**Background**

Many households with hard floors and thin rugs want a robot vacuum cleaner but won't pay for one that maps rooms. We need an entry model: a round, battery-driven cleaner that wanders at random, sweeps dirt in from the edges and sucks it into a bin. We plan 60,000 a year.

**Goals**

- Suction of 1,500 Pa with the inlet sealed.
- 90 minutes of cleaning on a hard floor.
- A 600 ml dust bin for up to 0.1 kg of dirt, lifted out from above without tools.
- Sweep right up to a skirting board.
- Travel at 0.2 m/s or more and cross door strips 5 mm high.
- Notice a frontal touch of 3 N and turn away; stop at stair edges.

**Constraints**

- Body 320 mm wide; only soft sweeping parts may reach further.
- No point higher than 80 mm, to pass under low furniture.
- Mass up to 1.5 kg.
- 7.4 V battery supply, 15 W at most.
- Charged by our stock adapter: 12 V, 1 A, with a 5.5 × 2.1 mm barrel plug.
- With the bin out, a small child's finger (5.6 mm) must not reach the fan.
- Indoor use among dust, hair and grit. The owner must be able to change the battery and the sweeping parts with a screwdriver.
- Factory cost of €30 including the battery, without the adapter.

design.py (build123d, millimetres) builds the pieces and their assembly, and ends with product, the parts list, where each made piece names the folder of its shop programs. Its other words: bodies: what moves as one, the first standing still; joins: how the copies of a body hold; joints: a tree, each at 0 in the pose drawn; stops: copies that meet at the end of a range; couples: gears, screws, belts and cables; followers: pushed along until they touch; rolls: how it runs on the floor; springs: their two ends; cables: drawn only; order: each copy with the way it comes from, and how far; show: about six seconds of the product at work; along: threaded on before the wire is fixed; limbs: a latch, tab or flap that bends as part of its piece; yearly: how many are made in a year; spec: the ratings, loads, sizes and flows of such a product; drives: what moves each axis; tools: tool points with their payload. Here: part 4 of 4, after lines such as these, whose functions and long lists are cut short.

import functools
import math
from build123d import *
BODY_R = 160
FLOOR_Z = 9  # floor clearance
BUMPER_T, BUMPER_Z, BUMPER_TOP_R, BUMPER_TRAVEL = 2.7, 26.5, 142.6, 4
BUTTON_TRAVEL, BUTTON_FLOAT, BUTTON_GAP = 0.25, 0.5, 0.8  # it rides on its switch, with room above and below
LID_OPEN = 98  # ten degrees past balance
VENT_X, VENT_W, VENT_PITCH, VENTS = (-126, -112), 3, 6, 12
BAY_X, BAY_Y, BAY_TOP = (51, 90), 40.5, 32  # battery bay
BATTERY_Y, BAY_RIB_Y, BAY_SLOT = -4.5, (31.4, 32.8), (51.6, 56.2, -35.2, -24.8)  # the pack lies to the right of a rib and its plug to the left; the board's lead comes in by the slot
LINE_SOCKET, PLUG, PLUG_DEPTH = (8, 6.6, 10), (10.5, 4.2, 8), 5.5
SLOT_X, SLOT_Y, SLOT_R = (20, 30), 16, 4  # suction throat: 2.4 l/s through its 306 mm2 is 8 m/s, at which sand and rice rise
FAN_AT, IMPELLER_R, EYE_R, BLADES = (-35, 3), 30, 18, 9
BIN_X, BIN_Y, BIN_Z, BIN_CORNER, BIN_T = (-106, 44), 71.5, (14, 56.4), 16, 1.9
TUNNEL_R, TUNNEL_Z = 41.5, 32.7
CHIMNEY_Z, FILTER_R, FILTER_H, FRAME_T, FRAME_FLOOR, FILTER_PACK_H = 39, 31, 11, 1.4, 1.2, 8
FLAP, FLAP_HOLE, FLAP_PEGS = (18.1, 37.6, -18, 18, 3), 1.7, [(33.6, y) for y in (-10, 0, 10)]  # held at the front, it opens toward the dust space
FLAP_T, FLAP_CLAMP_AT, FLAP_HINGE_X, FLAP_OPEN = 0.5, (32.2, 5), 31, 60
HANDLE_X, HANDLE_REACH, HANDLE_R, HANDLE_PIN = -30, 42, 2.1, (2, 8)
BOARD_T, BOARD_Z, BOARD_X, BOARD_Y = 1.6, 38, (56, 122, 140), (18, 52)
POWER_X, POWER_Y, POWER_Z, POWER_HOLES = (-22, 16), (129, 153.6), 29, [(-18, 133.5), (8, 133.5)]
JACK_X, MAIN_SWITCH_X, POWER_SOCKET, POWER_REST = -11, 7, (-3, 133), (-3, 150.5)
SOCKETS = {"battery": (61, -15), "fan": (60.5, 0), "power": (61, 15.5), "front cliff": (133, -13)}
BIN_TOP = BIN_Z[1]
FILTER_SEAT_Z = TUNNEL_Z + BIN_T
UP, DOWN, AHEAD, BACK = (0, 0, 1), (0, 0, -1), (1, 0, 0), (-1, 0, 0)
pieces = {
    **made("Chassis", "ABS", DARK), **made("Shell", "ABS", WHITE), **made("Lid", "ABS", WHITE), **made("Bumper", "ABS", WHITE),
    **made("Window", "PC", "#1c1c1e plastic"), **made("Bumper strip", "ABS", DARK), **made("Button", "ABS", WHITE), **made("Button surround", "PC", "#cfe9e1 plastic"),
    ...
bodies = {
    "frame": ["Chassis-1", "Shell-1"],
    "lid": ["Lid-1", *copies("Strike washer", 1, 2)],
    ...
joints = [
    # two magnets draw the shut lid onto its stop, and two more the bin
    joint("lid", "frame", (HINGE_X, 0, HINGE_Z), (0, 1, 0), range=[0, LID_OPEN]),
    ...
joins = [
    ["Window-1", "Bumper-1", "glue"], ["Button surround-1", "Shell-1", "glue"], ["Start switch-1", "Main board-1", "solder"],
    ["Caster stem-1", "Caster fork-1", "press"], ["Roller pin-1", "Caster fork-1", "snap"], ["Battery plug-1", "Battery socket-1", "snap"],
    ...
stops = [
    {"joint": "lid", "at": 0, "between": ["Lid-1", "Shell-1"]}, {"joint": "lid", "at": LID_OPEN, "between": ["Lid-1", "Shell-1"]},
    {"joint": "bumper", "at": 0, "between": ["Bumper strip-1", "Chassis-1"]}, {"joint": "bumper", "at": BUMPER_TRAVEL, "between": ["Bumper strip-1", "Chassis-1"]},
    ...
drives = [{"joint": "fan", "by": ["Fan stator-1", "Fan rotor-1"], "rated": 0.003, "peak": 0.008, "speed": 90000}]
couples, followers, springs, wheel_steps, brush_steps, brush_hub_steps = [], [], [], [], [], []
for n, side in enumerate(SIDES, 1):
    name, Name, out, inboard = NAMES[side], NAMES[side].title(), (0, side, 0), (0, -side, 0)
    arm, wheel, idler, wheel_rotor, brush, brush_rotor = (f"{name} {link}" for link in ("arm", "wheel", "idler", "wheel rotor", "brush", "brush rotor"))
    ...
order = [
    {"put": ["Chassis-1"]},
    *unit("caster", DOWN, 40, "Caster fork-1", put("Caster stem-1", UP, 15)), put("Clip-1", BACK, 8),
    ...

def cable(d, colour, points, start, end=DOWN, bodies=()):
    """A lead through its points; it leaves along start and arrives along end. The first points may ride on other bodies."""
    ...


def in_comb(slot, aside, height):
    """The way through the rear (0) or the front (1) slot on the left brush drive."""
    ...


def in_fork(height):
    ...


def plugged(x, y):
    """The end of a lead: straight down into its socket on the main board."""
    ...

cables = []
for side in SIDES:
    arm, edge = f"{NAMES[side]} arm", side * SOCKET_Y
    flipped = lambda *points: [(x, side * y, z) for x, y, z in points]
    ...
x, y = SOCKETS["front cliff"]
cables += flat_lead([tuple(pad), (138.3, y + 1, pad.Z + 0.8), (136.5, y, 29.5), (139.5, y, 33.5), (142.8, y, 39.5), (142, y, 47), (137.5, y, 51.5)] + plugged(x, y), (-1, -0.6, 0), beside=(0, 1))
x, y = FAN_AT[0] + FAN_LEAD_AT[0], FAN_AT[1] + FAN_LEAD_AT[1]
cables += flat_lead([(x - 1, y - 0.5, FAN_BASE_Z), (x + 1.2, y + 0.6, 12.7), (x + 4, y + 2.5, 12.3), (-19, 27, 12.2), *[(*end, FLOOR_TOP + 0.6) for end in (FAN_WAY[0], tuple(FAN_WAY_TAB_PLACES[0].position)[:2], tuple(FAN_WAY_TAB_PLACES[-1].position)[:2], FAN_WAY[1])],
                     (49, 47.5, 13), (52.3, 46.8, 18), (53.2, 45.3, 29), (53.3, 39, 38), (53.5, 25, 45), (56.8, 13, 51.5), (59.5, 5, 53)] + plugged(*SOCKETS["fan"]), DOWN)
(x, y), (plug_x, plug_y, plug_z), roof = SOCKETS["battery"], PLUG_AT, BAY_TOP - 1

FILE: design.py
for pin, colour in ((-2.5, "red"), (0, "white"), (2.5, "black")):
    front, rear, slot_y = BAY_X[1] - 3 - 0.6 * pin, sum(BAY_SLOT[:2]) / 2 + 0.6 * pin, sum(BAY_SLOT[2:]) / 2
    cables.append(cable(1.4, colour, [(front - 1.5, -35, roof - 3.5 + 0.5 * pin), (front, -28, roof - 0.3), (front, -20, roof), (front, 20, roof), (front, 28, roof - 0.4), (front, plug_y - 0.5, 26), (front - 3.5, plug_y, plug_z + 2 + 0.7 * pin),
                                      (plug_x + LINE_SOCKET[0] - PLUG_DEPTH + PLUG[0] - 0.5, plug_y, plug_z + pin)], (0.5, 1, 0.9), BACK))
    cables.append(cable(1.4, colour, [(plug_x + 0.5, plug_y, plug_z + pin), (rear + 3.5, plug_y, plug_z + 2 + 0.7 * pin), (rear, plug_y - 0.5, 26), (rear, 28, roof - 0.3), (rear, 20, roof), (rear, -16, roof), (rear, slot_y + 6, roof - 0.4),
                                      (rear - 0.1, slot_y, 35), (rear - 0.4, slot_y, 41), (rear + 0.5, y - 11, 49 - 0.3 * pin), (x - 3.5 + 0.3 * pin, y - 5 + 0.8 * pin, 53 - 0.5 * pin)] + plugged(x, y + pin), BACK))
x, y = POWER_SOCKET
cables.append(cable(2.4, "black", [(x, y, POWER_Z + BOARD_T + 1), (x, y, 39), (x + 10, y - 1, 48), (35, 130, 47.5), *in_fork(2.6), (69, 112.5, 46), (73, 101, 46), (72.5, 85, 43.5), *in_comb(0, 0, 3.1), (74.5, 60, 44), (75.7, 48, 49.5), (73.5, 33, 53), (65, 20.5, 54.8)]
                    + plugged(*SOCKETS["power"]), UP))

sweeping = lambda turns: {"left brush": 360 * turns, "right brush": 360 * turns, "fan": 1800 * turns}

product = {
    "name": "Slim robot vacuum cleaner, 320 mm",
    "yearly": 60000,
    "pieces": pieces,
    "bodies": bodies,
    "joins": joins,
    "joints": joints,
    "stops": stops,
    "couples": couples,
    "followers": followers,
    "springs": springs,
    "drives": drives,
    "rolls": {"along": list(AHEAD), "wheels": [["left wheel", "Tyre-1"], ["right wheel", "Tyre-2"], ["caster roller", "Caster roller-1"]]},
    "limbs": [{"name": "flap", "of": "Flap-1", "box": [[FLAP[0] - 1, -BIN_Y, -1], [FLAP_HINGE_X, BIN_Y, 2]], "at": [FLAP_HINGE_X, 0, CHIMNEY_Z + FLAP_T], "axis": [0, 1, 0], "range": [0, FLAP_OPEN]}],
    "tools": [{"on": "Bin-1", "at": [HANDLE_X, 0, TUNNEL_Z], "payload_kg": 0.1}],
    "cables": cables,
    "order": order,
    "show": [
        {"move": {"button": BUTTON_TRAVEL}, "seconds": 0.2},
        {"move": {"button": 0}, "light": True, "seconds": 0.2},
        {"move": {"flap": FLAP_OPEN}, "seconds": 0.1},
        {"move": {"roll": 350, **sweeping(4)}, "seconds": 1.6, "steady": True},
        {"move": {"bumper": BUMPER_TRAVEL}, "seconds": 0.2},
        {"move": {"bumper": 0, "roll": 150, **sweeping(6)}, "seconds": 1, "steady": True},
        {"move": {"flap": 0}, "seconds": 0.1},
        {"move": {"lid": LID_OPEN}, "seconds": 0.9},
        {"move": {"bin handle": 90}, "seconds": 0.4},
        {"move": {"bin": 60}, "seconds": 0.7},
        {"move": {"bin": 0}, "seconds": 0.5},
        {"move": {"bin handle": 0}, "seconds": 0.3},
        {"move": {"lid": 0}, "seconds": 0.6},
    ],
    "spec": {"size": [None, 2 * BODY_R, None], "grams": 1500, "volts": 7.4, "watts": 15, "run_hours": 1.5, "flows": [
        {"of": "air", "bar": 0.015, "in": [sum(SLOT_X) / 2, 0, FLOOR_Z], "out": [FAN_AT[0], 0, BIN_TOP - 5], "open": {"flap": FLAP_OPEN}, "shut": {"flap": 0}, "bore": 8},  # mouth to filter
        {"of": "air", "bar": 0.015, "in": [FAN_AT[0] + 8, 11, FILTER_SEAT_Z - 1], "out": [sum(VENT_X) / 2, VENT_PITCH / 2, FLOOR_Z + 1], "bore": 2.5},  # filter to vents
    ]},
}
